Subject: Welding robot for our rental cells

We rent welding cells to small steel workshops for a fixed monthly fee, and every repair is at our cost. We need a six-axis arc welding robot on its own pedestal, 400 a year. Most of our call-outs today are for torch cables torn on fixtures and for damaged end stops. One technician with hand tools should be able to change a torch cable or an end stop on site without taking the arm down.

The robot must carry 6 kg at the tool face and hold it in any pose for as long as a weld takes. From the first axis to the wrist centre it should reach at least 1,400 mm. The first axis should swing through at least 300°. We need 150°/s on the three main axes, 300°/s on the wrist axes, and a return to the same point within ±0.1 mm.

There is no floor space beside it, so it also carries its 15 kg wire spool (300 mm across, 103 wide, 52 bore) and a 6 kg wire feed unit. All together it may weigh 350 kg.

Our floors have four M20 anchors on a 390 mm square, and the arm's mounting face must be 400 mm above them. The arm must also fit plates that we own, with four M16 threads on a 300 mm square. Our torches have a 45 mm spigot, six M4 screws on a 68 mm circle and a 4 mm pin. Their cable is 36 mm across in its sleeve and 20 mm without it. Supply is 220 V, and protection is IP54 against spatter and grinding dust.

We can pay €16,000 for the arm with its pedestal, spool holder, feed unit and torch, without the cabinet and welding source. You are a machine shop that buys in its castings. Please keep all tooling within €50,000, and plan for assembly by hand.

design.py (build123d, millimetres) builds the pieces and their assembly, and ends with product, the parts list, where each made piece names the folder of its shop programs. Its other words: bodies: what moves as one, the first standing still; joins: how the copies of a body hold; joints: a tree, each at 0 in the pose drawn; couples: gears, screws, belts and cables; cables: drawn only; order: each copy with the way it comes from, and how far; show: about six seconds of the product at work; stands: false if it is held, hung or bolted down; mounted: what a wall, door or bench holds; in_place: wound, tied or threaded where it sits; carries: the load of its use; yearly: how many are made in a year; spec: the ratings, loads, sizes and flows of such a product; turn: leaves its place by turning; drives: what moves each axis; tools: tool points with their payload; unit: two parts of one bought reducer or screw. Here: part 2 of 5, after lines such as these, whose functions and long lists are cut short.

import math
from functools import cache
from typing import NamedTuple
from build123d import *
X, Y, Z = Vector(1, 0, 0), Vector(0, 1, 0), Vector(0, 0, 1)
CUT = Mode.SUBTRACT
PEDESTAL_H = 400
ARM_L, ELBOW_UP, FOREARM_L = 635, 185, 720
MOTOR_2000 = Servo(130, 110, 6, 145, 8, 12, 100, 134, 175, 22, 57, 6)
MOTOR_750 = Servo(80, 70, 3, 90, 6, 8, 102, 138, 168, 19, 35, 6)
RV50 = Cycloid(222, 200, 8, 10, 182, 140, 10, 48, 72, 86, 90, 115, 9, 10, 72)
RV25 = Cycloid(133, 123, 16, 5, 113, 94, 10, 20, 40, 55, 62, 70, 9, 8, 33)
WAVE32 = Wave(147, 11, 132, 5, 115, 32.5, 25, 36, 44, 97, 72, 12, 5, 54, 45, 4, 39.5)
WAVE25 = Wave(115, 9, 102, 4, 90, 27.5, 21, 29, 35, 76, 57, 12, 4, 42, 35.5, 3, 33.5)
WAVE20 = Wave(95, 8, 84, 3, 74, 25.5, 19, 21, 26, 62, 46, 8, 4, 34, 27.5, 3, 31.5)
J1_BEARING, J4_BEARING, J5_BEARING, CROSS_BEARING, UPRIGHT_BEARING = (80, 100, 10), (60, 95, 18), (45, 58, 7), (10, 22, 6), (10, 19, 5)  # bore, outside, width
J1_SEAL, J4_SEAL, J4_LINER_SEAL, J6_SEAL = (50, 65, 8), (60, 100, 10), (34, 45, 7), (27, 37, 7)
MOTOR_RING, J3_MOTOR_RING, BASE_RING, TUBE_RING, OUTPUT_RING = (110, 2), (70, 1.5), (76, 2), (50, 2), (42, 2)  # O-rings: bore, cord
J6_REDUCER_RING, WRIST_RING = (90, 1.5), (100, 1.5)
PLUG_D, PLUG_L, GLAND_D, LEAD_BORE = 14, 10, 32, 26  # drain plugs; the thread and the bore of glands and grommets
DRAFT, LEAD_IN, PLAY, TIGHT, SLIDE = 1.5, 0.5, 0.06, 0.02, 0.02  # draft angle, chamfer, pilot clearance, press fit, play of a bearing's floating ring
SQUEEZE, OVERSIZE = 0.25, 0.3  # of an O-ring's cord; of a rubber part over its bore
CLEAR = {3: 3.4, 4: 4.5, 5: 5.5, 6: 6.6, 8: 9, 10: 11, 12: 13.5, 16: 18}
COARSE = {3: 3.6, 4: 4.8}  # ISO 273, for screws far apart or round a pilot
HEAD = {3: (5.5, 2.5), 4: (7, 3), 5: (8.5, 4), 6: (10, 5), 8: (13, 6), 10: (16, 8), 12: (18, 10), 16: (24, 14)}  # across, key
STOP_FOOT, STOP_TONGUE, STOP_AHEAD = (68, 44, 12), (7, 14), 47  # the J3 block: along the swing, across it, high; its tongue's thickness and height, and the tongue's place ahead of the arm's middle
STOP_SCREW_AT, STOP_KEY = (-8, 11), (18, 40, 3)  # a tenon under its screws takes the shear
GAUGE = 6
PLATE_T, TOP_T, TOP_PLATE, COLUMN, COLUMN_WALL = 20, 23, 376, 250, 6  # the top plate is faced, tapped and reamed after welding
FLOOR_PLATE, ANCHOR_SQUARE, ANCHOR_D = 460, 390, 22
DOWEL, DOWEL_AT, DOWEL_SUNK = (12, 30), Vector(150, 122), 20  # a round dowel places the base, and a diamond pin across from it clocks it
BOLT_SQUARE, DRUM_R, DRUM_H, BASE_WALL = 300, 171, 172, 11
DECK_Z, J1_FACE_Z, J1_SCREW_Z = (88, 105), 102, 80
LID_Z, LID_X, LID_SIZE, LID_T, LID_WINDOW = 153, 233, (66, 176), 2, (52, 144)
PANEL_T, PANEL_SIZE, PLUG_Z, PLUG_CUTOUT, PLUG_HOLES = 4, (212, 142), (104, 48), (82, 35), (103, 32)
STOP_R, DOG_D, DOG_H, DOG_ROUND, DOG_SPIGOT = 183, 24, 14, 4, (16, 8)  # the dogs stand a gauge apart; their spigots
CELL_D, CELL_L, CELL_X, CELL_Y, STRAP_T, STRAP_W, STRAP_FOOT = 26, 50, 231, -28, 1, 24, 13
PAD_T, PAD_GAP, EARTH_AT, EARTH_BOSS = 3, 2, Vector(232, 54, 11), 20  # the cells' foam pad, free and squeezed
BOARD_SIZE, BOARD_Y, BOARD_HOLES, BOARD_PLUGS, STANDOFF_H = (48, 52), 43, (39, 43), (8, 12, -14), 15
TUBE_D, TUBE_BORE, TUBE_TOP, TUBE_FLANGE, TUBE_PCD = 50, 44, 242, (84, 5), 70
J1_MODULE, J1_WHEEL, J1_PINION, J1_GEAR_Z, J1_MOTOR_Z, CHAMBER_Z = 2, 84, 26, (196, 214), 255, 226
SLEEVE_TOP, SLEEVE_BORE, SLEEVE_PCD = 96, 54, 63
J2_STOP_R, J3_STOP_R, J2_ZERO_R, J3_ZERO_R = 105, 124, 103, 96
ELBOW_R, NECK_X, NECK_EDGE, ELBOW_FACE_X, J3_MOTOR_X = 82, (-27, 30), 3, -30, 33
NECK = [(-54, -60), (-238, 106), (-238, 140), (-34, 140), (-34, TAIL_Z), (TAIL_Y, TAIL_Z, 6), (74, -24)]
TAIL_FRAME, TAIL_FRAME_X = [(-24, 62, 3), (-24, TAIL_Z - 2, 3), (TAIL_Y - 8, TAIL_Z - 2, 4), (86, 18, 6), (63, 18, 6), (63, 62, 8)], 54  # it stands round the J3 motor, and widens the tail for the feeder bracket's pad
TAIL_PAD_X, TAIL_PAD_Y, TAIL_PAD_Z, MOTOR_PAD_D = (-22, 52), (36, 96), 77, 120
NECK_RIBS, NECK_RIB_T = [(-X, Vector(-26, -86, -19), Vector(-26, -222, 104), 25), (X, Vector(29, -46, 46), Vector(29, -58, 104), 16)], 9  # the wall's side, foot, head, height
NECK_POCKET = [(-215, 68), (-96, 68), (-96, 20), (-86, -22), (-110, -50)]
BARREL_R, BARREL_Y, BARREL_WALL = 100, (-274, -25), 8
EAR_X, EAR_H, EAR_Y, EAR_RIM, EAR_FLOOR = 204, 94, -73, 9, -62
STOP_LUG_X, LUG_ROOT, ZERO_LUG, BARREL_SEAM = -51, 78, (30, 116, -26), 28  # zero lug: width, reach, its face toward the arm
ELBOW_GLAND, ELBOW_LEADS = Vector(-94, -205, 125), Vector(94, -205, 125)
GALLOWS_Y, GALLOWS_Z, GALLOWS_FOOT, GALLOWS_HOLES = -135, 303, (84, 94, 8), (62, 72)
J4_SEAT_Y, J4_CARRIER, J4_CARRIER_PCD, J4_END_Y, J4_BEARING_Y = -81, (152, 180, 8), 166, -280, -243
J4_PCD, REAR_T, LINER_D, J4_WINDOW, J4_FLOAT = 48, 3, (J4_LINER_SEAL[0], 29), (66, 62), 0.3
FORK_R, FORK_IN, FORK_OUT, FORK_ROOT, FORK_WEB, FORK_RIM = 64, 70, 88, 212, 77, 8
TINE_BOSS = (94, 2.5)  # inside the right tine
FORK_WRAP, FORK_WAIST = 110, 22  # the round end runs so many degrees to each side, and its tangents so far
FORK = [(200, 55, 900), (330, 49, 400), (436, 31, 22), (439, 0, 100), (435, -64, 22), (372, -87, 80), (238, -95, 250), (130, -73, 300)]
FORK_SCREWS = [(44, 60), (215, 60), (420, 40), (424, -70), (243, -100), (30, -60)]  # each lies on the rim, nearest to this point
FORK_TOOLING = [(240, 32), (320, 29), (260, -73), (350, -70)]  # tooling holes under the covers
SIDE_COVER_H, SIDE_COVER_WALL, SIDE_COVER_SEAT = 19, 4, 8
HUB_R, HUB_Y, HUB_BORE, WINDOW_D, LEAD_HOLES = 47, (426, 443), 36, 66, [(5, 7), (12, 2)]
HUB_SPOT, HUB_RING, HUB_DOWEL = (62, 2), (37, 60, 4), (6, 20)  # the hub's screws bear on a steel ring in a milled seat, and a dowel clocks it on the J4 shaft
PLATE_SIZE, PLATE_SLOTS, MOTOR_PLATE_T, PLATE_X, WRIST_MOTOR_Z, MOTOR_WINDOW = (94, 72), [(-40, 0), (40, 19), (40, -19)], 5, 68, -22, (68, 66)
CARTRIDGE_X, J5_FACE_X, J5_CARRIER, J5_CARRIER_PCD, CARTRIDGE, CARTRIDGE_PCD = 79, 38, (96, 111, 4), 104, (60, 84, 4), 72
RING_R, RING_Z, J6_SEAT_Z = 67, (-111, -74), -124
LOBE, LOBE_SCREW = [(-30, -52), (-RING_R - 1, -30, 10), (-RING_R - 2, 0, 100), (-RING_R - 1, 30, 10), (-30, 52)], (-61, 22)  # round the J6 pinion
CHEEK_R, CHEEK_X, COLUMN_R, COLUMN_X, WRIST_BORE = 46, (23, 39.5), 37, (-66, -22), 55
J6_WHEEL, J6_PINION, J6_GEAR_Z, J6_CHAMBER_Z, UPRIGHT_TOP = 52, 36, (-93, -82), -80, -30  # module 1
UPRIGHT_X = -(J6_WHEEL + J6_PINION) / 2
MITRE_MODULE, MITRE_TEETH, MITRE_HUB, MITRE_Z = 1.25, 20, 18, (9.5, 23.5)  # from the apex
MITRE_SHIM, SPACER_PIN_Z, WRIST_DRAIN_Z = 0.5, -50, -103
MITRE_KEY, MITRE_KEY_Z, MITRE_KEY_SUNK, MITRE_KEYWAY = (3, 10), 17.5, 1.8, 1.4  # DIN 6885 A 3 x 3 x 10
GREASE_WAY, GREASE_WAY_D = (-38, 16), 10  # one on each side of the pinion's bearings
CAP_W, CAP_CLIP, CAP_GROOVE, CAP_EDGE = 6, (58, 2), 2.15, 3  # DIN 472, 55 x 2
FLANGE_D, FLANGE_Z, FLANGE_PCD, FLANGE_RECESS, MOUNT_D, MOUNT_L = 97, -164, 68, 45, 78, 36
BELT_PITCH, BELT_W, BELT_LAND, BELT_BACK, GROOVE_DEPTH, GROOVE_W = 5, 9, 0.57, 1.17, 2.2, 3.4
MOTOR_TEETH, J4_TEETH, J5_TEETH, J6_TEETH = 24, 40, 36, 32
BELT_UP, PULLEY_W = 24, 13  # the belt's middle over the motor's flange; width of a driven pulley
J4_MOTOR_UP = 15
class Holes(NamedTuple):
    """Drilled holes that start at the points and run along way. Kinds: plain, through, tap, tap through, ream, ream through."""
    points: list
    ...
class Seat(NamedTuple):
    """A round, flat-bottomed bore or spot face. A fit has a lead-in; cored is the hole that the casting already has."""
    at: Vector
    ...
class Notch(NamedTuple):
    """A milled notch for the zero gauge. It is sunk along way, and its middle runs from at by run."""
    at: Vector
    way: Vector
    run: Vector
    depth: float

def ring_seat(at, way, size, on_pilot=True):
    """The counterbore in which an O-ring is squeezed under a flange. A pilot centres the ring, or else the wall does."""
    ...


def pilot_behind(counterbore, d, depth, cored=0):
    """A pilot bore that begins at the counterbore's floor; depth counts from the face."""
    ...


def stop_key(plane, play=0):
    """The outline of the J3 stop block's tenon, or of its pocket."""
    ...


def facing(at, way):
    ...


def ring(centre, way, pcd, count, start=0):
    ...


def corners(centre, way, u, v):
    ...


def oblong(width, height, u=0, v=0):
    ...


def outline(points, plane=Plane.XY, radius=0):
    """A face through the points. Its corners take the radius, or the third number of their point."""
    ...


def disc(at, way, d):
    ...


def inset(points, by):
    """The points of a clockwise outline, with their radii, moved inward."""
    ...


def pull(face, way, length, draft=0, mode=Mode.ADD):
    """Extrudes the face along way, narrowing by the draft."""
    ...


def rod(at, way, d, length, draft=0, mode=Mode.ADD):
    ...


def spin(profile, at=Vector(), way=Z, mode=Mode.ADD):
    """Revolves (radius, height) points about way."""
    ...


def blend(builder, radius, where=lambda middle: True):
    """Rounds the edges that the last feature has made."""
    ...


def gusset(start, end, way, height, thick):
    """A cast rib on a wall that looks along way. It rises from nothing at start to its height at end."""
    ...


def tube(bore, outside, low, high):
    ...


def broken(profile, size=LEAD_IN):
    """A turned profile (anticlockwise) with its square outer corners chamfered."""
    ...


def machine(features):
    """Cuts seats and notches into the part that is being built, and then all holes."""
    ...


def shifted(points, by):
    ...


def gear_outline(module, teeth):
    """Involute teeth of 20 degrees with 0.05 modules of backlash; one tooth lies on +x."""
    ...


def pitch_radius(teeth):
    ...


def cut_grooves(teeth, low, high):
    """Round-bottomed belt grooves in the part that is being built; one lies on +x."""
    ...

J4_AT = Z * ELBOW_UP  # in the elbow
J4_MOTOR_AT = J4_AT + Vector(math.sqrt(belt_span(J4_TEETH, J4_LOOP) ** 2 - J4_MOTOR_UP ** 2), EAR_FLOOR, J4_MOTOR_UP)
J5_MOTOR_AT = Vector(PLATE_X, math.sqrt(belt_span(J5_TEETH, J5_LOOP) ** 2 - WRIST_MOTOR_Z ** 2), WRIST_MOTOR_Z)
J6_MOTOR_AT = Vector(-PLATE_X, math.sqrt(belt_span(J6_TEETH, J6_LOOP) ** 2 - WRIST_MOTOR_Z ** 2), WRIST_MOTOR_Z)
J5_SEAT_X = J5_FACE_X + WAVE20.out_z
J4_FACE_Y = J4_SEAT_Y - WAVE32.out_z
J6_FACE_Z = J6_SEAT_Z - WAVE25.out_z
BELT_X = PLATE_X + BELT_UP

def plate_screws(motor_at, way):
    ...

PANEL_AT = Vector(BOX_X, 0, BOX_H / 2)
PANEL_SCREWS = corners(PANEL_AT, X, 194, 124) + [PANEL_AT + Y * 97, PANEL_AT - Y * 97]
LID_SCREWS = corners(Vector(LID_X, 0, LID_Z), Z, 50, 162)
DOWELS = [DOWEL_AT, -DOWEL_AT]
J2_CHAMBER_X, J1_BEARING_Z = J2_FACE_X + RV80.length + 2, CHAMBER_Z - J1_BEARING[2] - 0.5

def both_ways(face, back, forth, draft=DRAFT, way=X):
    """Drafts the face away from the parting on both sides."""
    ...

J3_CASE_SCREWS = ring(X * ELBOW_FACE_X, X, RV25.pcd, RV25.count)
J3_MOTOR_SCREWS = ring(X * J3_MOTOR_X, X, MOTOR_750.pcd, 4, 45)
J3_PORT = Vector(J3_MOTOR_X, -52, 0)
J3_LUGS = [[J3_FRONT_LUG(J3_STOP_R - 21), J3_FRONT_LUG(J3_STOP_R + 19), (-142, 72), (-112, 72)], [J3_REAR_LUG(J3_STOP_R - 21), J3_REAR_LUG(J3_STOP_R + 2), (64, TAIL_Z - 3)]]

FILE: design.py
J3_CHAMBER_X, J3_RING_SEAT = 11, ring_seat(X * J3_MOTOR_X, -X, J3_MOTOR_RING)
J4_CARRIER_SCREWS = ring(J4_AT + Y * EAR_FLOOR, Y, J4_CARRIER_PCD, 8, 22.5)
TAIL_SCREWS = corners(Vector(8, sum(TAIL_PAD_Y) / 2, TAIL_PAD_Z), Z, 34, 32)
GALLOWS_SCREWS = corners(Vector(0, GALLOWS_Y, GALLOWS_Z), Z, *GALLOWS_HOLES)


def ear_outline(y, less=0):
    """The belt case: the barrel's circle, drawn out to the motor."""
    radius, points = BARREL_R - less, []
    for side in (1, -1):
        tip = Vector(EAR_X, J4_MOTOR_UP + side * EAR_H / 2)
        angle = math.atan2(tip.Y, tip.X) + side * math.acos(BARREL_R / tip.length)
        at_x = lambda x: (radius - x * math.cos(angle)) / math.sin(angle)
        points += [(EAR_X - less, ELBOW_UP + at_x(EAR_X - less), 20 - less), (-radius, ELBOW_UP + at_x(-radius), radius)][::side]
    return outline(points, Plane.XZ.offset(-y))


def on_rim(face, points):
    return [face.outer_wire().closest_points(p)[0] for p in points]


REAR_SCREWS = on_rim(ear_outline(BARREL_Y[1], EAR_RIM / 2), [J4_AT + Vector(x, BARREL_Y[1], z) for x, z in ((-100, 40), (-100, -40), (0, 110), (0, -110), (110, 90), (110, -80), (210, 40), (210, -10))])
J4_SEAL_SEAT = Seat(J4_AT + Y * BARREL_Y[0], Y, J4_SEAL[1], J4_SEAL[2] + 1, True, 84)
ELBOW_CUTS = {
    "right": [Seat(X * ELBOW_FACE_X, X, RV25.pilot + PLAY, J3_CHAMBER_X - ELBOW_FACE_X, True, 64), Holes(J3_CASE_SCREWS, X, RV25.screw, 13, "tap"), Holes([Vector(ZERO_LUG[2], 0, -J3_ZERO_R)], X, GAUGE, -ZERO_LUG[2], "ream through")],
    "left": [pilot_behind(J3_RING_SEAT, MOTOR_750.pilot + PLAY, J3_MOTOR_X - J3_CHAMBER_X, 64), Holes(J3_MOTOR_SCREWS, -X, 6, 14, "tap"), Holes([J3_PORT], -X, 6, J3_MOTOR_X - J3_CHAMBER_X, "tap through")],
    "rear": [Seat(J4_AT + Y * EAR_FLOOR, -Y, J4_CARRIER[0] + J4_FLOAT, 24, True, 146), Holes(J4_CARRIER_SCREWS, -Y, 6, 14, "tap"),
             Holes(plate_screws(J4_MOTOR_AT, Y), -Y, 4, 15, "tap through"), Holes(REAR_SCREWS, -Y, 4, 10, "tap")],
    "front": [J4_SEAL_SEAT, Seat(J4_SEAL_SEAT.at + Y * J4_SEAL_SEAT.depth, Y, J4_BEARING[1] + SLIDE, J4_BEARING_Y + 8 - BARREL_Y[0] - J4_SEAL_SEAT.depth, cored=84),  # the bearing's outer ring floats
              Notch(J4_AT + Vector(0, BARREL_Y[0], 64), Y, Z * 8, 6)],
    "rings": [J3_RING_SEAT],
    "top": [Holes(GALLOWS_SCREWS, -Z, 8, 14, "tap"), Holes(TAIL_SCREWS, -Z, 8, 19, "tap")],
    "jig": [Holes([ELBOW_GLAND], X, GLAND_D, 52, "tap through"), Holes([ELBOW_LEADS], -X, GLAND_D, 52)]}


@cache
def elbow_skin():
    front, rear = BARREL_Y
    seam = [(BARREL_R - sunk, front + BARREL_SEAM + along) for along, sunk in ((-1.5, 0), (0, 1.2), (1.5, 0))]
    with BuildPart() as skin:
        with BuildSketch(Plane.YZ, mode=Mode.PRIVATE) as neck:
            Circle(ELBOW_R)
            add(outline(NECK))
        both_ways(neck.sketch.face(), -NECK_X[0], NECK_X[1], 2)
        right, *_, left = skin.edges().group_by(Axis.X)
        fillet(right + left, NECK_EDGE)
        spin([(0, front), (56, front), (58, front + 2), (BARREL_R, front + 4, 5), *seam, (BARREL_R, EAR_Y + 8), (0, EAR_Y + 8)], J4_AT, Y)
        blend(skin, 8, lambda p: p.Y < EAR_Y)
        with BuildPart(mode=Mode.PRIVATE) as ear:
            pull(ear_outline(rear), -Y, rear - EAR_Y + 5)
            pull(outline([(0, EAR_Y - 4), (EAR_X + 1, EAR_Y + 1), (EAR_X + 1, -100), (-110, -100), (-110, EAR_Y + 1)]), Z, 300, mode=CUT)
        add(ear.part)
        for way, foot, head, height in NECK_RIBS:
            gusset(foot, head, way, height, NECK_RIB_T)
        rod(X * NECK_X[0], -X, RV25.flange + 8, NECK_X[0] - ELBOW_FACE_X, 10)
        rod(X * (NECK_X[1] - 1), X, MOTOR_PAD_D, J3_MOTOR_X - NECK_X[1] + 1, 8)
        with BuildPart(mode=Mode.PRIVATE) as frame:
            pull(outline(TAIL_FRAME, Plane.YZ.offset(NECK_X[1] - NECK_EDGE)), X, TAIL_FRAME_X - NECK_X[1] + NECK_EDGE, DRAFT)
            fillet(frame.edges().group_by(Axis.X)[-1], 2)
        add(frame.part)
        with BuildPart(mode=Mode.PRIVATE) as pad:
            both_ways(outline(oblong(TAIL_PAD_Y[1] - TAIL_PAD_Y[0], 28, sum(TAIL_PAD_Y) / 2, TAIL_PAD_Z), Plane.YZ), -TAIL_PAD_X[0], TAIL_PAD_X[1], 2)
            split(bisect_by=Plane.XY.offset(TAIL_PAD_Z), keep=Keep.BOTTOM)
        add(pad.part)
        for lug in J3_LUGS:
            pull(outline(lug, Plane.YZ.offset(NECK_X[0] + NECK_EDGE), 3), -X, NECK_X[0] + NECK_EDGE - STOP_LUG_X, DRAFT)
        width, reach, face = ZERO_LUG
        pull(outline([(-width / 2, 6 - LUG_ROOT), (width / 2, 6 - LUG_ROOT), (width / 2, -reach, 10), (-width / 2, -reach, 10)], Plane.YZ), -X, -face, DRAFT)
        rod(ELBOW_GLAND - X * ELBOW_GLAND.X, -X, 54, -ELBOW_GLAND.X, 2)
        rod(ELBOW_LEADS - X * ELBOW_LEADS.X, X, 50, ELBOW_LEADS.X, 2)
        with BuildPart(mode=Mode.PRIVATE) as pads:
            for side in (-1, 1):
                both_ways(outline(oblong(24, 50, GALLOWS_Y + side * GALLOWS_HOLES[1] / 2, GALLOWS_Z - 17), Plane.YZ), 43, 43, 2)
            pull(outline(oblong(100, 200, 0, GALLOWS_Y), Plane.XY.offset(GALLOWS_Z)), Z, 20, mode=CUT)
        add(pads.part)
    return skin.part


@cache
def elbow_rooms():
    """The barrel's hollow, with a funnel that leads the bearing in; and the pocket in the neck's front."""
    inner = BARREL_R - BARREL_WALL
    with BuildPart() as barrel:
        spin([(0, BARREL_Y[0] - 10), (42, BARREL_Y[0] - 10), (42, J4_BEARING_Y - 5), (50, J4_BEARING_Y + 8), (58, J4_BEARING_Y + 8, 5), (62, BARREL_Y[0] + 14, 6), (inner, BARREL_Y[0] + 14, 8),
              (inner, EAR_FLOOR - 24, 5), (73, EAR_FLOOR - 24), (73, EAR_FLOOR + 10), (0, EAR_FLOOR + 10)], J4_AT, Y)
        for p in GALLOWS_SCREWS:
            rod(p - Z * 8, -Z, 18, 22, 3, CUT)
    with BuildPart() as pocket:
        pull(outline(NECK_POCKET, Plane.YZ.offset(NECK_X[0] + 9), 6), X, NECK_X[1] - NECK_X[0] - 19)
    return barrel.part, pocket.part


def make_elbow_housing():
    with BuildPart() as elbow:
        add(elbow_skin())
        add(list(elbow_rooms()), mode=CUT)
        pull(ear_outline(EAR_FLOOR, EAR_RIM), Y, 40, mode=CUT)
        pull(outline(oblong(*J4_WINDOW), facing(J4_MOTOR_AT, Y), 8), -Y, 18, mode=CUT)
        machine(sum(ELBOW_CUTS.values(), []))
    return elbow.part


# ---------------------------------------------------------------- forearm

def fork_outline(x, less=0):
    reach, waist = FORK_R * math.tan(math.radians(FORK_WRAP / 2)), Vector(-FORK_R, FORK_WAIST).rotate(Axis.Z, -FORK_WRAP)
    return outline(inset([(-FORK_R, reach, FORK_R), (waist.X, waist.Y, 40), *FORK, (waist.X, -waist.Y, 40), (-FORK_R, -reach, FORK_R)], less), Plane.YZ.offset(x))


COVER_SCREWS = [*on_rim(fork_outline(0, FORK_RIM / 2), [Vector(0, y, z) for y, z in FORK_SCREWS]), Vector(0, FORK_RIM / 2 - FORK_R, 0).rotate(Axis.X, -15)]
J4_SCREWS = ring(Y * HUB_Y[0], Y, J4_PCD, 8, 22.5)
J4_END, ROOM_END = FOREARM_L + J4_END_Y, HUB_Y[0] - HUB_SPOT[1]
J4_DOWEL_AT = Vector(J4_PCD / 2, J4_END, 0)
J5_CARRIER_SCREWS = ring(X * CARTRIDGE_X, X, J5_CARRIER_PCD, 8, 22.5)
CARTRIDGE_SCREWS = ring(-X * CARTRIDGE_X, X, CARTRIDGE_PCD, 4, 45)
PLATE_POCKET = (PLATE_SIZE[0] + 8, PLATE_SIZE[1] + 4)
FOREARM_CUTS = {
    "left": [Seat(X * FORK_OUT, -X, J5_CARRIER[1] + 1.5, FORK_OUT - CARTRIDGE_X, cored=90), Seat(X * CARTRIDGE_X, -X, J5_CARRIER[0] + PLAY, 10, True, 90), Holes(J5_CARRIER_SCREWS, -X, 3, 10, "tap through"),
             Holes(plate_screws(J5_MOTOR_AT, X), -X, 4, 9, "tap through"), Holes(shifted(COVER_SCREWS, X * FORK_OUT), -X, 4, 9, "tap")],
    "right": [Seat(-X * CARTRIDGE_X, X, CARTRIDGE[0] + PLAY, 12, True, 54), Holes(CARTRIDGE_SCREWS, X, 4, 12, "tap through"),
              Holes(plate_screws(J6_MOTOR_AT, -X), X, 4, 9, "tap through"), Holes(shifted(COVER_SCREWS, -X * FORK_OUT), X, 4, 9, "tap")],
    "rear": [Seat(Y * HUB_Y[1], -Y, J4_BEARING[0] + TIGHT + PLAY, HUB_Y[1] - J4_END, True), Seat(Y * J4_END, -Y, HUB_BORE, J4_END - HUB_Y[0]),
             Holes([p + Y * (J4_END - HUB_Y[0]) for p in J4_SCREWS], -Y, CLEAR[6], J4_END - HUB_Y[0]), Holes([J4_DOWEL_AT], -Y, HUB_DOWEL[0] + TIGHT, J4_END - HUB_Y[0], "ream through"),
             Seat(Y * ROOM_END, Y, *HUB_SPOT)],
    "jig": [Holes([Vector(side * FORK_WEB, y, z) for y, z in FORK_TOOLING], X * -side, CLEAR[6], FORK_WEB - PLATE_X + 8) for side in (-1, 1)],
    "zero": [Notch(Vector(0, HUB_Y[1], HUB_R - 4), -Y, Z * 11, 8), Notch(Vector(-FORK_OUT, 0, -FORK_R), X, -Z * 4, FORK_OUT - FORK_IN)]}


@cache
def forearm_skin():
    with BuildPart() as skin:
        pull(fork_outline(-FORK_OUT), X, 2 * FORK_OUT)
        spin([(0, 300), (HUB_R - 2, 300), (HUB_R + 3, HUB_Y[1] - 5, 3), (HUB_R - 3, HUB_Y[1]), (0, HUB_Y[1])], way=Y)
        gap = outline([(-FORK_IN, -120), (FORK_IN, -120), (FORK_IN, FORK_ROOT, 22), (-FORK_IN, FORK_ROOT, 22)])
        for way in (Z, -Z):
            pull(gap, way, 100, -1.1, CUT)
        across, proud = TINE_BOSS
        spin([(0, -4), (across / 2 + 4, -4), (across / 2, proud - 1.2), (0, proud)], -X * FORK_IN, X)
    return skin.part


@cache
def forearm_room():
    """The motor room, the belt wells in both sides, and the window that the driver goes through."""
    with BuildPart() as room:
        pull(fork_outline(-PLATE_X + 8, 7), X, 2 * PLATE_X - 16)
        pull(outline(oblong(200, ROOM_END - FORK_ROOT - 9, 0, (ROOM_END + FORK_ROOT + 9) / 2), Plane.XY.offset(-110), 0), Z, 200, mode=Mode.INTERSECT)
        rod(Y * 290, Y, 2 * HUB_R - 16, ROOM_END - 290)
        rod(Y * (FORK_ROOT - 10), Y, WINDOW_D, 30)
        for way, motor, pad in ((X, J5_MOTOR_AT, 118), (-X, J6_MOTOR_AT, CARTRIDGE[1] + 4)):
            with BuildPart(mode=Mode.PRIVATE) as well:
                pull(fork_outline(way.X * FORK_WEB, FORK_RIM), way, 20)
                rod(way * FORK_WEB, way, pad, CARTRIDGE_X - FORK_WEB, mode=CUT)
                pull(outline(oblong(*MOTOR_WINDOW), facing(motor - way * 12, way), 6), way, 25)
            add(well.part)
    return room.part


def make_forearm():
    with BuildPart() as forearm:
        add(forearm_skin())
        add(forearm_room(), mode=CUT)
        for way, motor in ((X, J5_MOTOR_AT), (-X, J6_MOTOR_AT)):
            pull(outline(oblong(*PLATE_POCKET), facing(motor, way), 6), way, 12, mode=CUT)
        machine(sum(FOREARM_CUTS.values(), []))
    return forearm.part


def cover_cuts(side):
    """The joint face lies on x = 0; side 1 is the left cover."""
    way = X * -side
    return [*[Seat(p - way * SIDE_COVER_H, way, 8, SIDE_COVER_H - SIDE_COVER_SEAT) for p in COVER_SCREWS], Holes(shifted(COVER_SCREWS, -way * SIDE_COVER_SEAT), way, COARSE[4], SIDE_COVER_SEAT)]


@cache
def cover_blank(side):
    way = X * side
    with BuildPart() as cover:
        pull(fork_outline(0), way, SIDE_COVER_H, 4)
        fillet(cover.edges().group_by(Axis.X)[-1 if side > 0 else 0], 5)
        pull(fork_outline(0, FORK_RIM + 1.5), way, SIDE_COVER_H - SIDE_COVER_WALL, 4, CUT)
    return cover.part


def make_side_cover(side):
    with BuildPart() as cover:
        add(cover_blank(side))
        machine(cover_cuts(side))
    return cover.part


def make_left_cover():
    return make_side_cover(1)


def make_right_cover():
    return make_side_cover(-1)


# ---------------------------------------------------------------- wrist

J5_OUTPUT_SCREWS = ring(X * J5_FACE_X, X, WAVE20.out_pcd, WAVE20.out_count, 22.5)
J6_CASE_SCREWS = ring(Z * RING_Z[0], Z, WAVE25.pcd, 12, 240)  # the last three lie under the pinion, and hold in blind threads of the ring
LOBE_SCREWS = [Vector(LOBE_SCREW[0], side * LOBE_SCREW[1], RING_Z[0]) for side in (-1, 1)]
CHEEK_SEAT_X, BUSH_D, SPACER_PIN_AT = CHEEK_X[0] + 6, 30, Vector(COLUMN_X[0] + 1.5, 0, SPACER_PIN_Z)
# Grease enters at the mitres, drops through two bores beside the pinion's bearings onto the spur pair, and leaves at the lobe's plug. The plug on top airs the room, and lets the key reach the upright mitre
WRIST_NIPPLE_AT, WRIST_DRAIN_AT, WRIST_VENT_AT = Vector(UPRIGHT_X, -COLUMN_R - 2, 0), Vector(-RING_R - 2, 0, WRIST_DRAIN_Z), Vector(UPRIGHT_X, 0, COLUMN_R)
J6_FLOOR_Z, PINION_ROOM, CAP_X = RING_Z[0] + 15.5, J6_PINION + 4, COLUMN_X[1] - CAP_EDGE - CAP_CLIP[1]
WRIST_GROOVE = (2, (1 - SQUEEZE) * WRIST_RING[1])  # wide and deep

WRIST_CUTS = {
    "under": [Seat(Z * RING_Z[0], Z, WAVE25.body + PLAY, J6_FLOOR_Z - RING_Z[0], True, 24), Seat(Z * J6_FLOOR_Z, Z, J6_WHEEL + 8, J6_CHAMBER_Z - J6_FLOOR_Z, cored=24),
              Seat(Vector(UPRIGHT_X, 0, RING_Z[0]), Z, PINION_ROOM, J6_CHAMBER_Z - RING_Z[0]), Seat(Z * J6_CHAMBER_Z, Z, BUSH_D, 8, True, 24),
              Seat(Vector(UPRIGHT_X, 0, J6_CHAMBER_Z), Z, UPRIGHT_BEARING[1] + SLIDE, UPRIGHT_TOP - J6_CHAMBER_Z, True), Holes([Vector(UPRIGHT_X, 0, UPRIGHT_TOP)], Z, 16, 6),
              Holes(J6_CASE_SCREWS[:-3] + LOBE_SCREWS, Z, 4, 10, "tap"), Notch(Vector(0, RING_R, RING_Z[0]), Z, Y * 4, 10),
              Holes([Vector(GREASE_WAY[0], side * GREASE_WAY[1], RING_Z[0]) for side in (-1, 1)], Z, GREASE_WAY_D, 95)],
    "right": [Seat(X * COLUMN_X[0], X, J5_BEARING[1] - TIGHT, J5_BEARING[2], True, 49), Seat(X * (COLUMN_X[0] + J5_BEARING[2]), X, WRIST_BORE, 40, cored=49),
              Seat(X * (COLUMN_X[1] - CAP_EDGE - CAP_GROOVE), X, CAP_CLIP[0], CAP_GROOVE), Holes([SPACER_PIN_AT], X, 5, 12, "tap through"), Holes([WRIST_DRAIN_AT], X, 6, 6, "tap through"),
              Holes([Vector(SPACER_PIN_AT.X, 0, -FORK_R)], X, GAUGE, 6, "ream")],
    "cheek": [Seat(Vector(CHEEK_X[0], p.Y, p.Z), X, 8.5, CHEEK_SEAT_X - CHEEK_X[0]) for p in J5_OUTPUT_SCREWS],
    "ports": [Holes([WRIST_NIPPLE_AT], Y, 6, 12, "tap through"), Holes([WRIST_VENT_AT], -Z, 6, 10, "tap through")],
    "left": [Seat(X * 62, -X, 102, 62 - CHEEK_X[1]), Seat(X * CHEEK_X[1], -X, WAVE20.output + PLAY, CHEEK_X[1] - J5_FACE_X, True), Holes(J5_OUTPUT_SCREWS, -X, CLEAR[4], J5_FACE_X - CHEEK_SEAT_X)]}


@cache
def wrist_skin():
    low, high = RING_Z
    with BuildPart() as skin:
        spin([(0, low), (RING_R, low), (RING_R, high - 2.5, 4), (0, high + 0.5)])
        with BuildPart(mode=Mode.PRIVATE) as lobe:
            pull(outline(LOBE, Plane.XY.offset(low)), Z, high - low)
            pull(outline([(0, high - 1), (60, high - 4), (60, 0), (-60, 0), (-60, high - 4)], Plane.YZ.offset(-80)), X, 60, mode=CUT)
        add(lobe.part)
        for section, radius, waist in (([(COLUMN_X[0] + 1.5, -90), (COLUMN_X[1], -90), (COLUMN_X[1], 60), (COLUMN_X[0] + 1.5, 60)], COLUMN_R, 30),
                                       ([(CHEEK_X[0], -90), (58, -90), (58, -46), (CHEEK_X[1] + 3, -46), (CHEEK_X[1] + 3, 60), (CHEEK_X[0], 60)], CHEEK_R, 27)):
            with BuildSketch(Plane.YZ.offset(-80), mode=Mode.PRIVATE) as side:
                Circle(radius)
                add(outline([(-waist + 2, 0), (-waist, -84), (waist, -84), (waist - 2, 0)]))
                fillet([v for v in side.vertices() if -60 < v.Y < -5], 14)
            with BuildPart(mode=Mode.PRIVATE) as cheek:
                both_ways(outline(section, Plane.XZ), 50, 50, way=Y)
                pull(side.sketch.face(), X, 160, mode=Mode.INTERSECT)
                fillet([e for e in cheek.edges() if (abs(e.center().X) < CHEEK_X[0] + 2 or e.center().X > 55) and abs(e.center().Y) > 1 and e.bounding_box().size.Z > 3], 5)
            add(cheek.part)
        rod(X * COLUMN_X[0], X, 2 * COLUMN_R - 6, 5)
        rod(WRIST_NIPPLE_AT, Y, 13, 5, -5)
    return skin.part


def wrist_ring_path(more=0):
    """The middle of the O-ring between wrist and J6 ring: round the reducer's seat and the pinion's room, inside all screws."""
    large, small = WAVE25.body / 2 + 2 + more, PINION_ROOM / 2 + 2 + more
    lean = math.degrees(math.acos((small - large) / -UPRIGHT_X))
    wide = [(X * large).rotate(Axis.Z, a) for a in (-lean, 0, lean)]
    narrow = [X * UPRIGHT_X + (X * small).rotate(Axis.Z, a) for a in (lean, 180, -lean)]
    return Wire([Edge.make_three_point_arc(*wide), Edge.make_line(wide[2], narrow[0]), Edge.make_three_point_arc(*narrow), Edge.make_line(narrow[2], wide[0])])


def make_wrist_housing():
    width, depth = WRIST_GROOVE
    with BuildPart() as wrist:
        add(wrist_skin())
        machine(sum(WRIST_CUTS.values(), []))
        pull(Pos(0, 0, RING_Z[0]) * Face(wrist_ring_path(width / 2), [wrist_ring_path(-width / 2)]), Z, depth, mode=CUT)
    return wrist.part


# ---------------------------------------------------------------- turned pieces: profiles of (radius, height), the axis along z

def turned(profile, *features):
    with BuildPart() as piece:
        spin(profile)
        machine(features)
    return piece.part


def bolt_circle(z, pcd, count, start=0):
    return ring(Z * z, Z, pcd, count, start)


TUBE_L = TUBE_TOP - J1_SCREW_Z  # its taper leads it under the seal's lip, which looks down into the grease
TUBE_PROFILE = broken([(TUBE_BORE / 2, -TUBE_FLANGE[1]), (TUBE_FLANGE[0] / 2, -TUBE_FLANGE[1]), (TUBE_FLANGE[0] / 2, 0), ((TUBE_D - PLAY) / 2, 0), ((TUBE_D - PLAY) / 2, TUBE_L - 4),
                       (TUBE_D / 2 - 1.2, TUBE_L), (TUBE_BORE / 2, TUBE_L)], 1)
TUBE_HOLES = [Holes(bolt_circle(-TUBE_FLANGE[1], TUBE_PCD, 4, 45), Z, CLEAR[4], TUBE_FLANGE[1])]


def make_j1_cable_tube():
    return turned(TUBE_PROFILE, *TUBE_HOLES)


def wheel_profile(outside, low, high, bore, pilot, recess, web):
    """A gear or pulley that is centred on a shaft's end at z = 0, with its screw heads sunk."""
    return broken([((pilot + PLAY) / 2, low), (outside / 2, low), (outside / 2, high), (recess / 2, high), (recess / 2, web), (bore / 2, web), (bore / 2, 0), ((pilot + PLAY) / 2, 0)])


def cut_teeth(module, teeth, low, high):
    gaps = disc(Z * low, Z, module * (teeth + 6)) - gear_outline(module, teeth).moved(Pos(0, 0, low))
    extrude(gaps, amount=high - low, dir=Z, mode=CUT)


J1_WHEEL_Z = J1_FACE_Z + SLEEVE_TOP
CENTRE_GEAR_Z = (J1_GEAR_Z[0] - J1_WHEEL_Z, J1_GEAR_Z[1] - J1_WHEEL_Z)
CENTRE_HUB_Z, CENTRE_JOURNAL = (J1_BEARING_Z - J1_WHEEL_Z, J1_BEARING_Z + J1_BEARING[2] - J1_WHEEL_Z), J1_BEARING[0] + TIGHT  # its second bearing runs in the turret
CENTRE_PILOT, CENTRE_R = RV50.bore - 0.1 + PLAY, J1_MODULE * (J1_WHEEL + 2) / 2
CENTRE_GEAR_PROFILE = broken([(CENTRE_PILOT / 2, CENTRE_GEAR_Z[0]), (CENTRE_R, CENTRE_GEAR_Z[0]), (CENTRE_R, CENTRE_GEAR_Z[1]), (42.5, CENTRE_GEAR_Z[1]), (42.5, CENTRE_HUB_Z[0]), (CENTRE_JOURNAL / 2, CENTRE_HUB_Z[0]),
                              (CENTRE_JOURNAL / 2, CENTRE_HUB_Z[1]), (36.5, CENTRE_HUB_Z[1]), (36.5, 10), (SLEEVE_BORE / 2, 10), (SLEEVE_BORE / 2, 0), (CENTRE_PILOT / 2, 0)])
CENTRE_GEAR_HOLES = [Holes(bolt_circle(10, SLEEVE_PCD, 6), -Z, CLEAR[5], 10)]


def make_centre_gear():
    with BuildPart() as gear:
        spin(CENTRE_GEAR_PROFILE)
        cut_teeth(J1_MODULE, J1_WHEEL, *CENTRE_GEAR_Z)
        machine(CENTRE_GEAR_HOLES)
    return gear.part


# The pinion's z is the motor's: it butts against the shaft's shoulder.
PINION_Z, PINION_HUB, KEYWAY_DEPTH = (8, J1_MOTOR_Z - J1_GEAR_Z[1] - 1, MOTOR_2000.shaft_length + 1), 36, 2.8
PINION_PROFILE = broken([((MOTOR_2000.shaft + TIGHT) / 2, PINION_Z[0]), (PINION_HUB / 2, PINION_Z[0]), (PINION_HUB / 2, PINION_Z[1]), (J1_MODULE * (J1_PINION + 2) / 2, PINION_Z[1]),
                         (J1_MODULE * (J1_PINION + 2) / 2, PINION_Z[2]), ((MOTOR_2000.shaft + TIGHT) / 2, PINION_Z[2])])


def cut_keyway(motor, low, high):
    pull(outline(oblong(motor.shaft / 2 + KEYWAY_DEPTH, motor.key + PLAY, (motor.shaft / 2 + KEYWAY_DEPTH) / 2), Plane.XY.offset(low)), Z, high - low, mode=CUT)


def make_j1_pinion():
    with BuildPart() as pinion:
        spin(PINION_PROFILE)
        cut_teeth(J1_MODULE, J1_PINION, *PINION_Z[1:])
        cut_keyway(MOTOR_2000, PINION_Z[0], PINION_Z[2])
    return pinion.part


# The carriers' z is their reducer's.
J4_CARRIER_Z = J4_SEAT_Y - EAR_FLOOR
J4_CARRIER_PROFILE = broken([((WAVE32.body + PLAY) / 2, J4_CARRIER_Z - J4_CARRIER[2]), (J4_CARRIER[1] / 2, J4_CARRIER_Z - J4_CARRIER[2]), (J4_CARRIER[1] / 2, J4_CARRIER_Z), (J4_CARRIER[0] / 2, J4_CARRIER_Z), (J4_CARRIER[0] / 2, 0), ((WAVE32.body + PLAY) / 2, 0)])
J4_CARRIER_HOLES = [Holes(bolt_circle(0, WAVE32.pcd, 12), -Z, 5, 12, "tap"), Holes(bolt_circle(J4_CARRIER_Z, J4_CARRIER_PCD, 8, 22.5), -Z, CLEAR[6], J4_CARRIER[2])]
J5_CARRIER_Z = J5_SEAT_X - CARTRIDGE_X
J5_CARRIER_PROFILE = broken([((WAVE20.body + PLAY) / 2, J5_CARRIER_Z - J5_CARRIER[2]), (J5_CARRIER[1] / 2, J5_CARRIER_Z - J5_CARRIER[2]), (J5_CARRIER[1] / 2, J5_CARRIER_Z), (J5_CARRIER[0] / 2, J5_CARRIER_Z), (J5_CARRIER[0] / 2, 0), ((WAVE20.body + PLAY) / 2, 0)])
J5_CARRIER_HOLES = [Holes(bolt_circle(0, WAVE20.pcd, 12), -Z, 3, 9, "tap"), Holes(bolt_circle(J5_CARRIER_Z, J5_CARRIER_PCD, 8, 22.5), -Z, COARSE[3], J5_CARRIER[2])]
J6_RING_H = RING_Z[0] - J6_SEAT_Z
J6_RING_SEAT, J6_RING_BLANK, SKIRT_BORE = ring_seat(Vector(), -Z, J6_REDUCER_RING), 148, WAVE25.flange + 1
J6_RING_PROFILE = broken([((WAVE25.body + PLAY) / 2, -J6_RING_H), (J6_RING_BLANK / 2, -J6_RING_H), (J6_RING_BLANK / 2, 0), (RING_R, 0), (RING_R, WAVE25.thick), (SKIRT_BORE / 2, WAVE25.thick), (SKIRT_BORE / 2, 0),
                          (J6_RING_SEAT.d / 2, 0), (J6_RING_SEAT.d / 2, -J6_RING_SEAT.depth), ((WAVE25.body + PLAY) / 2, -J6_RING_SEAT.depth)])
RING_SCREWS, RING_LOBE_SCREWS = (shifted(points, -Z * RING_Z[0]) for points in (J6_CASE_SCREWS, LOBE_SCREWS))
J6_RING_HOLES = [*[Seat(p + Z * WAVE25.thick, -Z, 9, WAVE25.thick) for p in RING_LOBE_SCREWS], Holes(RING_SCREWS[:-3] + RING_LOBE_SCREWS, -Z, CLEAR[4], J6_RING_H), Holes(RING_SCREWS[-3:], -Z, 4, 8.5, "tap")]


def make_j4_carrier():
    return turned(J4_CARRIER_PROFILE, *J4_CARRIER_HOLES)


def make_j5_carrier():
    return turned(J5_CARRIER_PROFILE, *J5_CARRIER_HOLES)


def j6_ring_outline():
    with BuildSketch(Plane.XY.offset(-J6_RING_H), mode=Mode.PRIVATE) as rim:
        Circle(RING_R)
        add(-outline(LOBE))
        fillet([v for v in rim.vertices() if v.X < 0 and abs(math.hypot(v.X, v.Y) - RING_R) < 0.01], 10)
    return rim.sketch.face()


def make_j6_ring():
    with BuildPart() as carrier:
        spin(J6_RING_PROFILE)
        pull(j6_ring_outline(), Z, J6_RING_H + WAVE25.thick, mode=Mode.INTERSECT)
        machine(J6_RING_HOLES)
    return carrier.part


FOREARM_RING_PROFILE = broken(tube(*HUB_RING[:2], 0, HUB_RING[2]), 0.3)
FOREARM_RING_HOLES = [Holes(bolt_circle(0, J4_PCD, 8, 22.5), Z, CLEAR[6], HUB_RING[2])]


def make_forearm_ring():
    return turned(FOREARM_RING_PROFILE, *FOREARM_RING_HOLES)


J4_SHAFT_L, J4_SHAFT_STEP, J4_SHAFT_FLANGE, J4_SHAFT_BORE = J4_FACE_Y - J4_END_Y, J4_FACE_Y - J4_BEARING_Y, (106, 9), 36
J4_JOURNAL, J4_SHANK = J4_BEARING[0] + TIGHT, 67  # the shank is the 6012's shoulder, clear of its corner to ISO 582
J4_NECK_D, J4_NECK_Z, J4_NECK_RAMP = 62, 50, 6  # behind it, a neck leaves room for the flange's screws and their key
J4_NECK = [(J4_NECK_D / 2, J4_SHAFT_FLANGE[1]), (J4_NECK_D / 2, J4_NECK_Z), (J4_SHANK / 2, J4_NECK_Z + J4_NECK_RAMP)]
J4_SHAFT_PROFILE = broken([((WAVE32.output + PLAY) / 2, -1.5), (J4_SHAFT_FLANGE[0] / 2, -1.5), (J4_SHAFT_FLANGE[0] / 2, J4_SHAFT_FLANGE[1]), *J4_NECK, (J4_SHANK / 2, J4_SHAFT_STEP), (J4_JOURNAL / 2, J4_SHAFT_STEP),
                           (J4_JOURNAL / 2, J4_SHAFT_L), (J4_SHAFT_BORE / 2, J4_SHAFT_L), (J4_SHAFT_BORE / 2, J4_LINER_SEAL[2]), (J4_LINER_SEAL[1] / 2, J4_LINER_SEAL[2]), (J4_LINER_SEAL[1] / 2, 0), ((WAVE32.output + PLAY) / 2, 0)])
J4_SHAFT_HOLES = [Holes(bolt_circle(0, WAVE32.out_pcd, WAVE32.out_count), Z, CLEAR[5], J4_SHAFT_FLANGE[1]), Holes(bolt_circle(J4_SHAFT_L, J4_PCD, 8, 22.5), -Z, 6, 14, "tap"),
                  Holes(bolt_circle(J4_SHAFT_L, J4_PCD, 1), -Z, HUB_DOWEL[0] - TIGHT, HUB_DOWEL[1] / 2, "ream")]


def make_j4_shaft():
    return turned(J4_SHAFT_PROFILE, *J4_SHAFT_HOLES)


def pulley_size(teeth):
    return 2 * (pitch_radius(teeth) - BELT_LAND)


def pulley_form(teeth, unit, belt_z, web):
    """Profile, holes and the teeth's two ends, for a pulley on a reducer's input end."""
    low, high = belt_z - PULLEY_W / 2, belt_z + PULLEY_W / 2
    return wheel_profile(pulley_size(teeth), low, high, unit.bore, unit.input, unit.in_pcd + HEAD[unit.in_screw][0] + 1, web), [Holes(bolt_circle(web, unit.in_pcd, 6), -Z, CLEAR[unit.in_screw], web)], (low, high)


J4_PULLEY_Y, J5_PULLEY_X = J4_SEAT_Y + WAVE32.tail, J5_SEAT_X + WAVE20.tail
J4_PULLEY = pulley_form(J4_TEETH, WAVE32, EAR_FLOOR + BELT_UP - J4_PULLEY_Y, 5)
J5_PULLEY = pulley_form(J5_TEETH, WAVE20, BELT_X - J5_PULLEY_X, 5)


def driven_pulley(teeth, profile, holes, ends):
    with BuildPart() as pulley:
        spin(profile)
        cut_grooves(teeth, *ends)
        machine(holes)
    return pulley.part


def make_j4_pulley():
    return driven_pulley(J4_TEETH, *J4_PULLEY)


def make_j5_pulley():
    return driven_pulley(J5_TEETH, *J5_PULLEY)


# The liners are steel tubes, hardened and ground where the seals' lips run
LINER_L, LINER_FLANGE, LINER_PCD = 110, (60, 5), 48
J4_LINER_PROFILE = broken([(LINER_D[1] / 2, -LINER_FLANGE[1]), (LINER_FLANGE[0] / 2, -LINER_FLANGE[1]), (LINER_FLANGE[0] / 2, 0), (LINER_D[0] / 2, 0), (LINER_D[0] / 2, LINER_L - 3),
                           (LINER_D[0] / 2 - 0.8, LINER_L), (LINER_D[1] / 2 + 1, LINER_L), (LINER_D[1] / 2, LINER_L - 2)], 1)
J4_LINER_HOLES = [Holes(bolt_circle(-LINER_FLANGE[1], LINER_PCD, 4, 45), Z, CLEAR[3], LINER_FLANGE[1])]
# The J6 liner closes the gears' chamber. It is pressed in from below as far as its collar, a circlip secures it, and a seal in the tool flange runs on its end.
FLANGE_RING_SEAT = ring_seat(Vector(), Z, OUTPUT_RING, False)
BUSH_Z, BUSH_SEAT, BUSH_BORE = (J6_FACE_Z - FLANGE_RING_SEAT.depth - J6_SEAL[2] - 2, J6_CHAMBER_Z, RING_Z[1] + 0.5, RING_Z[1] + 5), BUSH_D + 2 * TIGHT, 23
CABLE_BUSH = (20.5, 10, 3)  # bore, length in the liner, collar
CIRCLIP, CIRCLIP_GROOVE = (28.6, 1.5), 1.6  # DIN 471, 30 x 1.5
J6_BUSH_PROFILE = broken([(BUSH_BORE / 2, BUSH_Z[0]), (J6_SEAL[0] / 2 - 0.7, BUSH_Z[0]), (J6_SEAL[0] / 2, BUSH_Z[0] + 2), (J6_SEAL[0] / 2, BUSH_Z[1] - 1.5), (17, BUSH_Z[1] - 1.5), (17, BUSH_Z[1]), (BUSH_SEAT / 2, BUSH_Z[1]),
                          (BUSH_SEAT / 2, BUSH_Z[2] - 1), (BUSH_D / 2 - 0.05, BUSH_Z[2] - 0.2), (BUSH_D / 2 - 0.05, BUSH_Z[3]), (BUSH_BORE / 2, BUSH_Z[3])])


def make_j4_liner():
    return turned(J4_LINER_PROFILE, *J4_LINER_HOLES)


def make_j6_liner():
    with BuildPart() as liner:
        spin(J6_BUSH_PROFILE)
        spin(tube(CIRCLIP[0], BUSH_D + 2, BUSH_Z[2], BUSH_Z[2] + CIRCLIP_GROOVE), mode=CUT)
    return liner.part


# The cartridge, the cross shaft and the mitre gears: z runs from the mitres' apex outward.
def from_apex(x):
    return UPRIGHT_X - x


NOSE_Z, NOSE_BORE, CROSS_Z = (from_apex(COLUMN_X[0] + J5_BEARING[2]), from_apex(COLUMN_X[0] - 0.5)), 32, (24, 34.5)  # CROSS_Z: where its two bearings begin
# The nose slides in the J5 bearing: the reducer alone places the wrist between the tines, and the cartridge comes out for shimming.
CROSS_SEAT, NOSE_SEAT, JOURNAL, MITRE_SEAT = CROSS_BEARING[1] - TIGHT / 2, J5_BEARING[0] - SLIDE, CROSS_BEARING[0] + TIGHT / 2, CROSS_BEARING[0] - TIGHT / 2
CARTRIDGE_Z = (from_apex(-CARTRIDGE_X), from_apex(-CARTRIDGE_X) + CARTRIDGE[2], CROSS_Z[1] + CROSS_BEARING[2])
CARTRIDGE_PROFILE = broken([(NOSE_BORE / 2, NOSE_Z[0]), (NOSE_SEAT / 2, NOSE_Z[0]), (NOSE_SEAT / 2, NOSE_Z[1]), (24.5, NOSE_Z[1]), (24.5, NOSE_Z[1] + 1.5), (CARTRIDGE[0] / 2, NOSE_Z[1] + 1.5), (CARTRIDGE[0] / 2, CARTRIDGE_Z[0]),
                            (CARTRIDGE[1] / 2, CARTRIDGE_Z[0]), (CARTRIDGE[1] / 2, CARTRIDGE_Z[1]), (18, CARTRIDGE_Z[1]), (18, CARTRIDGE_Z[2]), (CROSS_SEAT / 2, CARTRIDGE_Z[2]), (CROSS_SEAT / 2, CROSS_Z[1]), (9.5, CROSS_Z[1]),
                            (9.5, CROSS_Z[0] + CROSS_BEARING[2]), (CROSS_SEAT / 2, CROSS_Z[0] + CROSS_BEARING[2]), (CROSS_SEAT / 2, CROSS_Z[0]), (NOSE_BORE / 2, CROSS_Z[0])])
CARTRIDGE_HOLES = [Holes(bolt_circle(CARTRIDGE_Z[1], CARTRIDGE_PCD, 4, 45), -Z, CLEAR[4], CARTRIDGE[2]), Holes(bolt_circle(CARTRIDGE_Z[1], CARTRIDGE_PCD, 2), -Z, 4, CARTRIDGE[2], "tap through")]  # screws, jacking threads
CROSS_TEETH_Z = (from_apex(-BELT_X) - PULLEY_W / 2, from_apex(-BELT_X) + PULLEY_W / 2)
# Each mitre gear is keyed. A screw in the shaft's end clamps gear, shim, sleeves and inner rings to the shaft's shoulder; the sleeve between the inner rings is matched to what parts the outer ones.
SHAFT_END_Z, KEY_FLOOR = MITRE_Z[0] + 1, CROSS_BEARING[0] / 2 - MITRE_KEY_SUNK
SHAFT_END_THREAD = Holes([Z * SHAFT_END_Z], Z, 4, 10.5, "tap")
SHAFT_END = [(0, SHAFT_END_Z), (MITRE_SEAT / 2, SHAFT_END_Z), (MITRE_SEAT / 2, CROSS_Z[0]), (JOURNAL / 2, CROSS_Z[0] + 0.1)]
CROSS_SHAFT_PROFILE = broken([*SHAFT_END, (JOURNAL / 2, CARTRIDGE_Z[2]), (6.5, CARTRIDGE_Z[2]), (6.5, CROSS_TEETH_Z[0]), (pulley_size(J6_TEETH) / 2, CROSS_TEETH_Z[0]), (pulley_size(J6_TEETH) / 2, CROSS_TEETH_Z[1]), (0, CROSS_TEETH_Z[1])])
UPRIGHT_Z = (-J6_CHAMBER_Z, -J6_GEAR_Z[1], -J6_GEAR_Z[0])
UPRIGHT_PROFILE = broken([*SHAFT_END, (JOURNAL / 2, UPRIGHT_Z[0]), (6.2, UPRIGHT_Z[0]), (6.2, UPRIGHT_Z[1]), (J6_PINION / 2 + 1, UPRIGHT_Z[1]), (J6_PINION / 2 + 1, UPRIGHT_Z[2]), (0, UPRIGHT_Z[2])])
# The pinion's bearings and their spacer slide into the wrist. A cone point, set with thread locker, bears on one flank of the spacer's groove: it clamps the upper outer ring to its shoulder, and takes the mitre's thrust.
SPACER_R, SPACER_L, SPACER_PIN = (UPRIGHT_BEARING[1] - 0.1) / 2, UPRIGHT_TOP - J6_CHAMBER_Z - 2 * UPRIGHT_BEARING[2], UPRIGHT_TOP - UPRIGHT_BEARING[2] - SPACER_PIN_Z
SPACER_BORE, CONE_L, CONE_TIP, CONE_SUNK = 12.5, 12, 0.6, 1.7
SPACER_PROFILE = [(8, 0), (SPACER_R, 0), (SPACER_R, SPACER_L), (8, SPACER_L), (8, SPACER_L - 1), (SPACER_BORE / 2, SPACER_L - 1), (SPACER_BORE / 2, 1), (8, 1)]
SPACER_GROOVE = [(SPACER_R - sunk, SPACER_PIN - CONE_TIP - CONE_SUNK + along) for along, sunk in ((0, 0), (2, 2), (3.5, 2), (5.5, 0))]


def make_mitre_cartridge():
    return turned(CARTRIDGE_PROFILE, *CARTRIDGE_HOLES)


def cut_mitre_seat():
    width, length = MITRE_KEY
    pull(outline(oblong(width, length, 0, MITRE_KEY_Z), Plane.YZ.offset(KEY_FLOOR), width / 2), X, width, mode=CUT)
    machine([SHAFT_END_THREAD])


def make_j6_cross_shaft():
    with BuildPart() as shaft:
        spin(CROSS_SHAFT_PROFILE)
        cut_grooves(J6_TEETH, *CROSS_TEETH_Z)
        cut_mitre_seat()
    return shaft.part


def make_j6_pinion_shaft():
    with BuildPart() as shaft:
        spin(UPRIGHT_PROFILE)
        cut_teeth(1, J6_PINION, *UPRIGHT_Z[1:])
        cut_mitre_seat()
    return shaft.part


def make_bearing_spacer():
    with BuildPart() as spacer:
        spin(SPACER_PROFILE)
        spin(SPACER_GROOVE, mode=CUT)
    return spacer.part


J6_WHEEL_Z = J6_SEAT_Z + WAVE25.tail
J6_GEAR_ENDS = (J6_GEAR_Z[0] - J6_WHEEL_Z, J6_GEAR_Z[1] - J6_WHEEL_Z)
J6_GEAR_PROFILE = wheel_profile(J6_WHEEL + 2, *J6_GEAR_ENDS, WAVE25.bore, WAVE25.input, WAVE25.input, 5)
J6_GEAR_HOLES = [Holes(bolt_circle(5, WAVE25.in_pcd, 6), -Z, CLEAR[3], 5)]


def make_j6_gear():
    with BuildPart() as gear:
        spin(J6_GEAR_PROFILE)
        cut_teeth(1, J6_WHEEL, *J6_GEAR_ENDS)
        machine(J6_GEAR_HOLES)
    return gear.part


FLANGE_H, FLANGE_WEB, TORCH_PIN, TORCH_PIN_AT = J6_FACE_Z - FLANGE_Z, 9, (4, 12), bolt_circle(0, FLANGE_PCD, 1, 45)[0]
J6_SEAL_Z = (FLANGE_RING_SEAT.depth, FLANGE_RING_SEAT.depth + J6_SEAL[2])
FLANGE_PROFILE = broken([((WAVE25.output + PLAY) / 2, -1.5), (41, -1.5), (41, 5), (FLANGE_D / 2, 5), (FLANGE_D / 2, FLANGE_H - 4), (FLANGE_D / 2 - 6, FLANGE_H), (FLANGE_RECESS / 2, FLANGE_H), (FLANGE_RECESS / 2, FLANGE_H - 5),
                         (WAVE25.bore / 2, FLANGE_H - 5), (WAVE25.bore / 2, J6_SEAL_Z[1]), (J6_SEAL[1] / 2, J6_SEAL_Z[1]), (J6_SEAL[1] / 2, J6_SEAL_Z[0]),
                         (FLANGE_RING_SEAT.d / 2, J6_SEAL_Z[0]), (FLANGE_RING_SEAT.d / 2, 0), ((WAVE25.output + PLAY) / 2, 0)])
FLANGE_HOLES = [*[Seat(p, -Z, 7.5, FLANGE_H - FLANGE_WEB) for p in bolt_circle(FLANGE_H, WAVE25.out_pcd, WAVE25.out_count)], Holes(bolt_circle(FLANGE_WEB, WAVE25.out_pcd, WAVE25.out_count), -Z, CLEAR[4], FLANGE_WEB),
                Holes(bolt_circle(FLANGE_H, FLANGE_PCD, 6, 15), -Z, 4, 10, "tap"), Holes([TORCH_PIN_AT + Z * FLANGE_H], -Z, TORCH_PIN[0], 8, "ream")]
FLANGE_NOTCH = Notch(Vector(0, -FLANGE_D / 2, FLANGE_H), -Z, -Y * 4, 7)


def make_tool_flange():
    return turned(FLANGE_PROFILE, *FLANGE_HOLES, FLANGE_NOTCH)


# ---------------------------------------------------------------- blocks, plates and frames

DOG_SUNK, DOG_PILOT_R, DOG_WEB, DOG_RECESS = DOG_SPIGOT[1] - 0.5, (DOG_SPIGOT[0] - PLAY) / 2, 13.5, 14  # the last two: under the screw's head, and round it
DOG_PROFILE = [(CLEAR[8] / 2, -DOG_SUNK), (DOG_PILOT_R - LEAD_IN, -DOG_SUNK), (DOG_PILOT_R, LEAD_IN - DOG_SUNK), (DOG_PILOT_R, 0), (DOG_D / 2 - LEAD_IN, 0), (DOG_D / 2, LEAD_IN), (DOG_D / 2, DOG_H, DOG_ROUND),
               (DOG_RECESS / 2, DOG_H), (DOG_RECESS / 2, DOG_WEB - DOG_SUNK), (CLEAR[8] / 2, DOG_WEB - DOG_SUNK)]


def plate(face, thick, *features):
    with BuildPart() as piece:
        pull(face, Z, thick)
        machine(features)
    return piece.part


def make_j1_stop_dog():
    """Its spigot sits in the turret's rim. The gap between the two dogs guides the zero gauge into the base."""
    with BuildPart() as dog:
        spin(DOG_PROFILE)
    return dog.part


STOP_WEB, STOP_FRONT, STOP_TENON = 5, -STOP_AHEAD - STOP_TONGUE[0] / 2, STOP_KEY[2] - 0.5
STOP_HEADS = [Vector(STOP_SCREW_AT[0], side * STOP_SCREW_AT[1], STOP_WEB) for side in (-1, 1)]
STOP_BLOCK_HOLES = [*[Seat(p + Z * (STOP_FOOT[2] - STOP_WEB), -Z, 14, STOP_FOOT[2] - STOP_WEB) for p in STOP_HEADS], Holes(STOP_HEADS, -Z, CLEAR[8], STOP_WEB + STOP_KEY[2])]


def make_stop_block():
    """It stands on a pad of the lower arm. The tongue of mild steel is the weak link against the elbow's front lug; the rear lug must still be widened for that."""
    with BuildPart() as stop:
        pull(outline(oblong(*STOP_FOOT[:2], STOP_FRONT + STOP_FOOT[0] / 2)), Z, STOP_FOOT[2])
        pull(outline(oblong(STOP_TONGUE[0], STOP_FOOT[1], -STOP_AHEAD), Plane.XY.offset(STOP_FOOT[2])), Z, STOP_TONGUE[1])
        pull(stop_key(Plane.XY, PLAY), -Z, STOP_TENON)
        machine(STOP_BLOCK_HOLES)
    return stop.part


def flat(points, plane):
    return [Vector(*tuple(plane.to_local_coords(p))[:2]) for p in points]


FLOOR_HOLES = [Holes(corners(Vector(), Z, ANCHOR_SQUARE, ANCHOR_SQUARE), Z, ANCHOR_D, PLATE_T)]
TOP_HOLES = [Holes([Z * TOP_T], -Z, 60, TOP_T), Holes(corners(Z * TOP_T, Z, BOLT_SQUARE, BOLT_SQUARE), -Z, 16, TOP_T, "tap through"), Holes(shifted(DOWELS, Z * TOP_T), -Z, DOWEL[0] - TIGHT, TOP_T, "ream through")]
COLUMN_L, COLUMN_CORNER = PEDESTAL_H - PLATE_T - TOP_T, 12


def make_floor_plate():
    return plate(outline(oblong(FLOOR_PLATE, FLOOR_PLATE), radius=20), PLATE_T, *FLOOR_HOLES)


def make_top_plate():
    return plate(outline(oblong(TOP_PLATE, TOP_PLATE), radius=12), TOP_T, *TOP_HOLES)


def square_tube(size, wall, corner, low, high):
    pull(outline(oblong(size, size), Plane.XY.offset(low), corner), Z, high - low)
    pull(outline(oblong(size - 2 * wall, size - 2 * wall), Plane.XY.offset(low), corner - wall), Z, high - low, mode=CUT)


def make_column():
    with BuildPart() as column:
        square_tube(COLUMN, COLUMN_WALL, COLUMN_CORNER, 0, COLUMN_L)
    return column.part


PANEL_PLANE = facing(PANEL_AT, X)
PLUGS = [Vector(0, z - PANEL_AT.Z) for z in PLUG_Z]
PANEL_HOLES = [Holes(flat(PANEL_SCREWS, PANEL_PLANE), Z, CLEAR[5], PANEL_T), Holes([p for at in PLUGS for p in corners(at, Z, *PLUG_HOLES)], Z, 4, PANEL_T, "tap through")]


def make_connector_plate():
    with BuildPart() as panel:
        pull(outline(oblong(*PANEL_SIZE), radius=6), Z, PANEL_T)
        for at in PLUGS:  # cut-out for a heavy-duty connector of size 16B
            pull(outline(oblong(*PLUG_CUTOUT, at.X, at.Y), radius=2), Z, PANEL_T, mode=CUT)
        machine(PANEL_HOLES)
    return panel.part


LID_PLANE = Plane.XY.offset(LID_Z).shift_origin((LID_X, 0, LID_Z))

STRAP_SPAN = 2 * CELL_D + 2 * STRAP_T + STRAP_FOOT + 2
STRAP_SCREWS = [Vector(CELL_X, CELL_Y + side * STRAP_SPAN / 2, LID_Z) for side in (-1, 1)]
STANDOFFS = corners(Vector(CELL_X, BOARD_Y, LID_Z), Z, *BOARD_HOLES)
LID_HOLES = [Holes(flat(LID_SCREWS, LID_PLANE), Z, CLEAR[5], LID_T), Holes(flat(STRAP_SCREWS + STANDOFFS, LID_PLANE), Z, CLEAR[3], LID_T)]


def make_battery_lid():
    return plate(outline(oblong(*LID_SIZE), radius=5), LID_T, *LID_HOLES)


STRAP_PATH = [(-CELL_D - STRAP_T - STRAP_FOOT, 0), (-CELL_D, 0), (-CELL_D, CELL_D + PAD_GAP), (CELL_D, CELL_D + PAD_GAP), (CELL_D, 0), (CELL_D + STRAP_T + STRAP_FOOT, 0)]
STRAP_HOLES = [Holes([X * (side * STRAP_SPAN / 2) for side in (-1, 1)], Z, CLEAR[3], STRAP_T)]
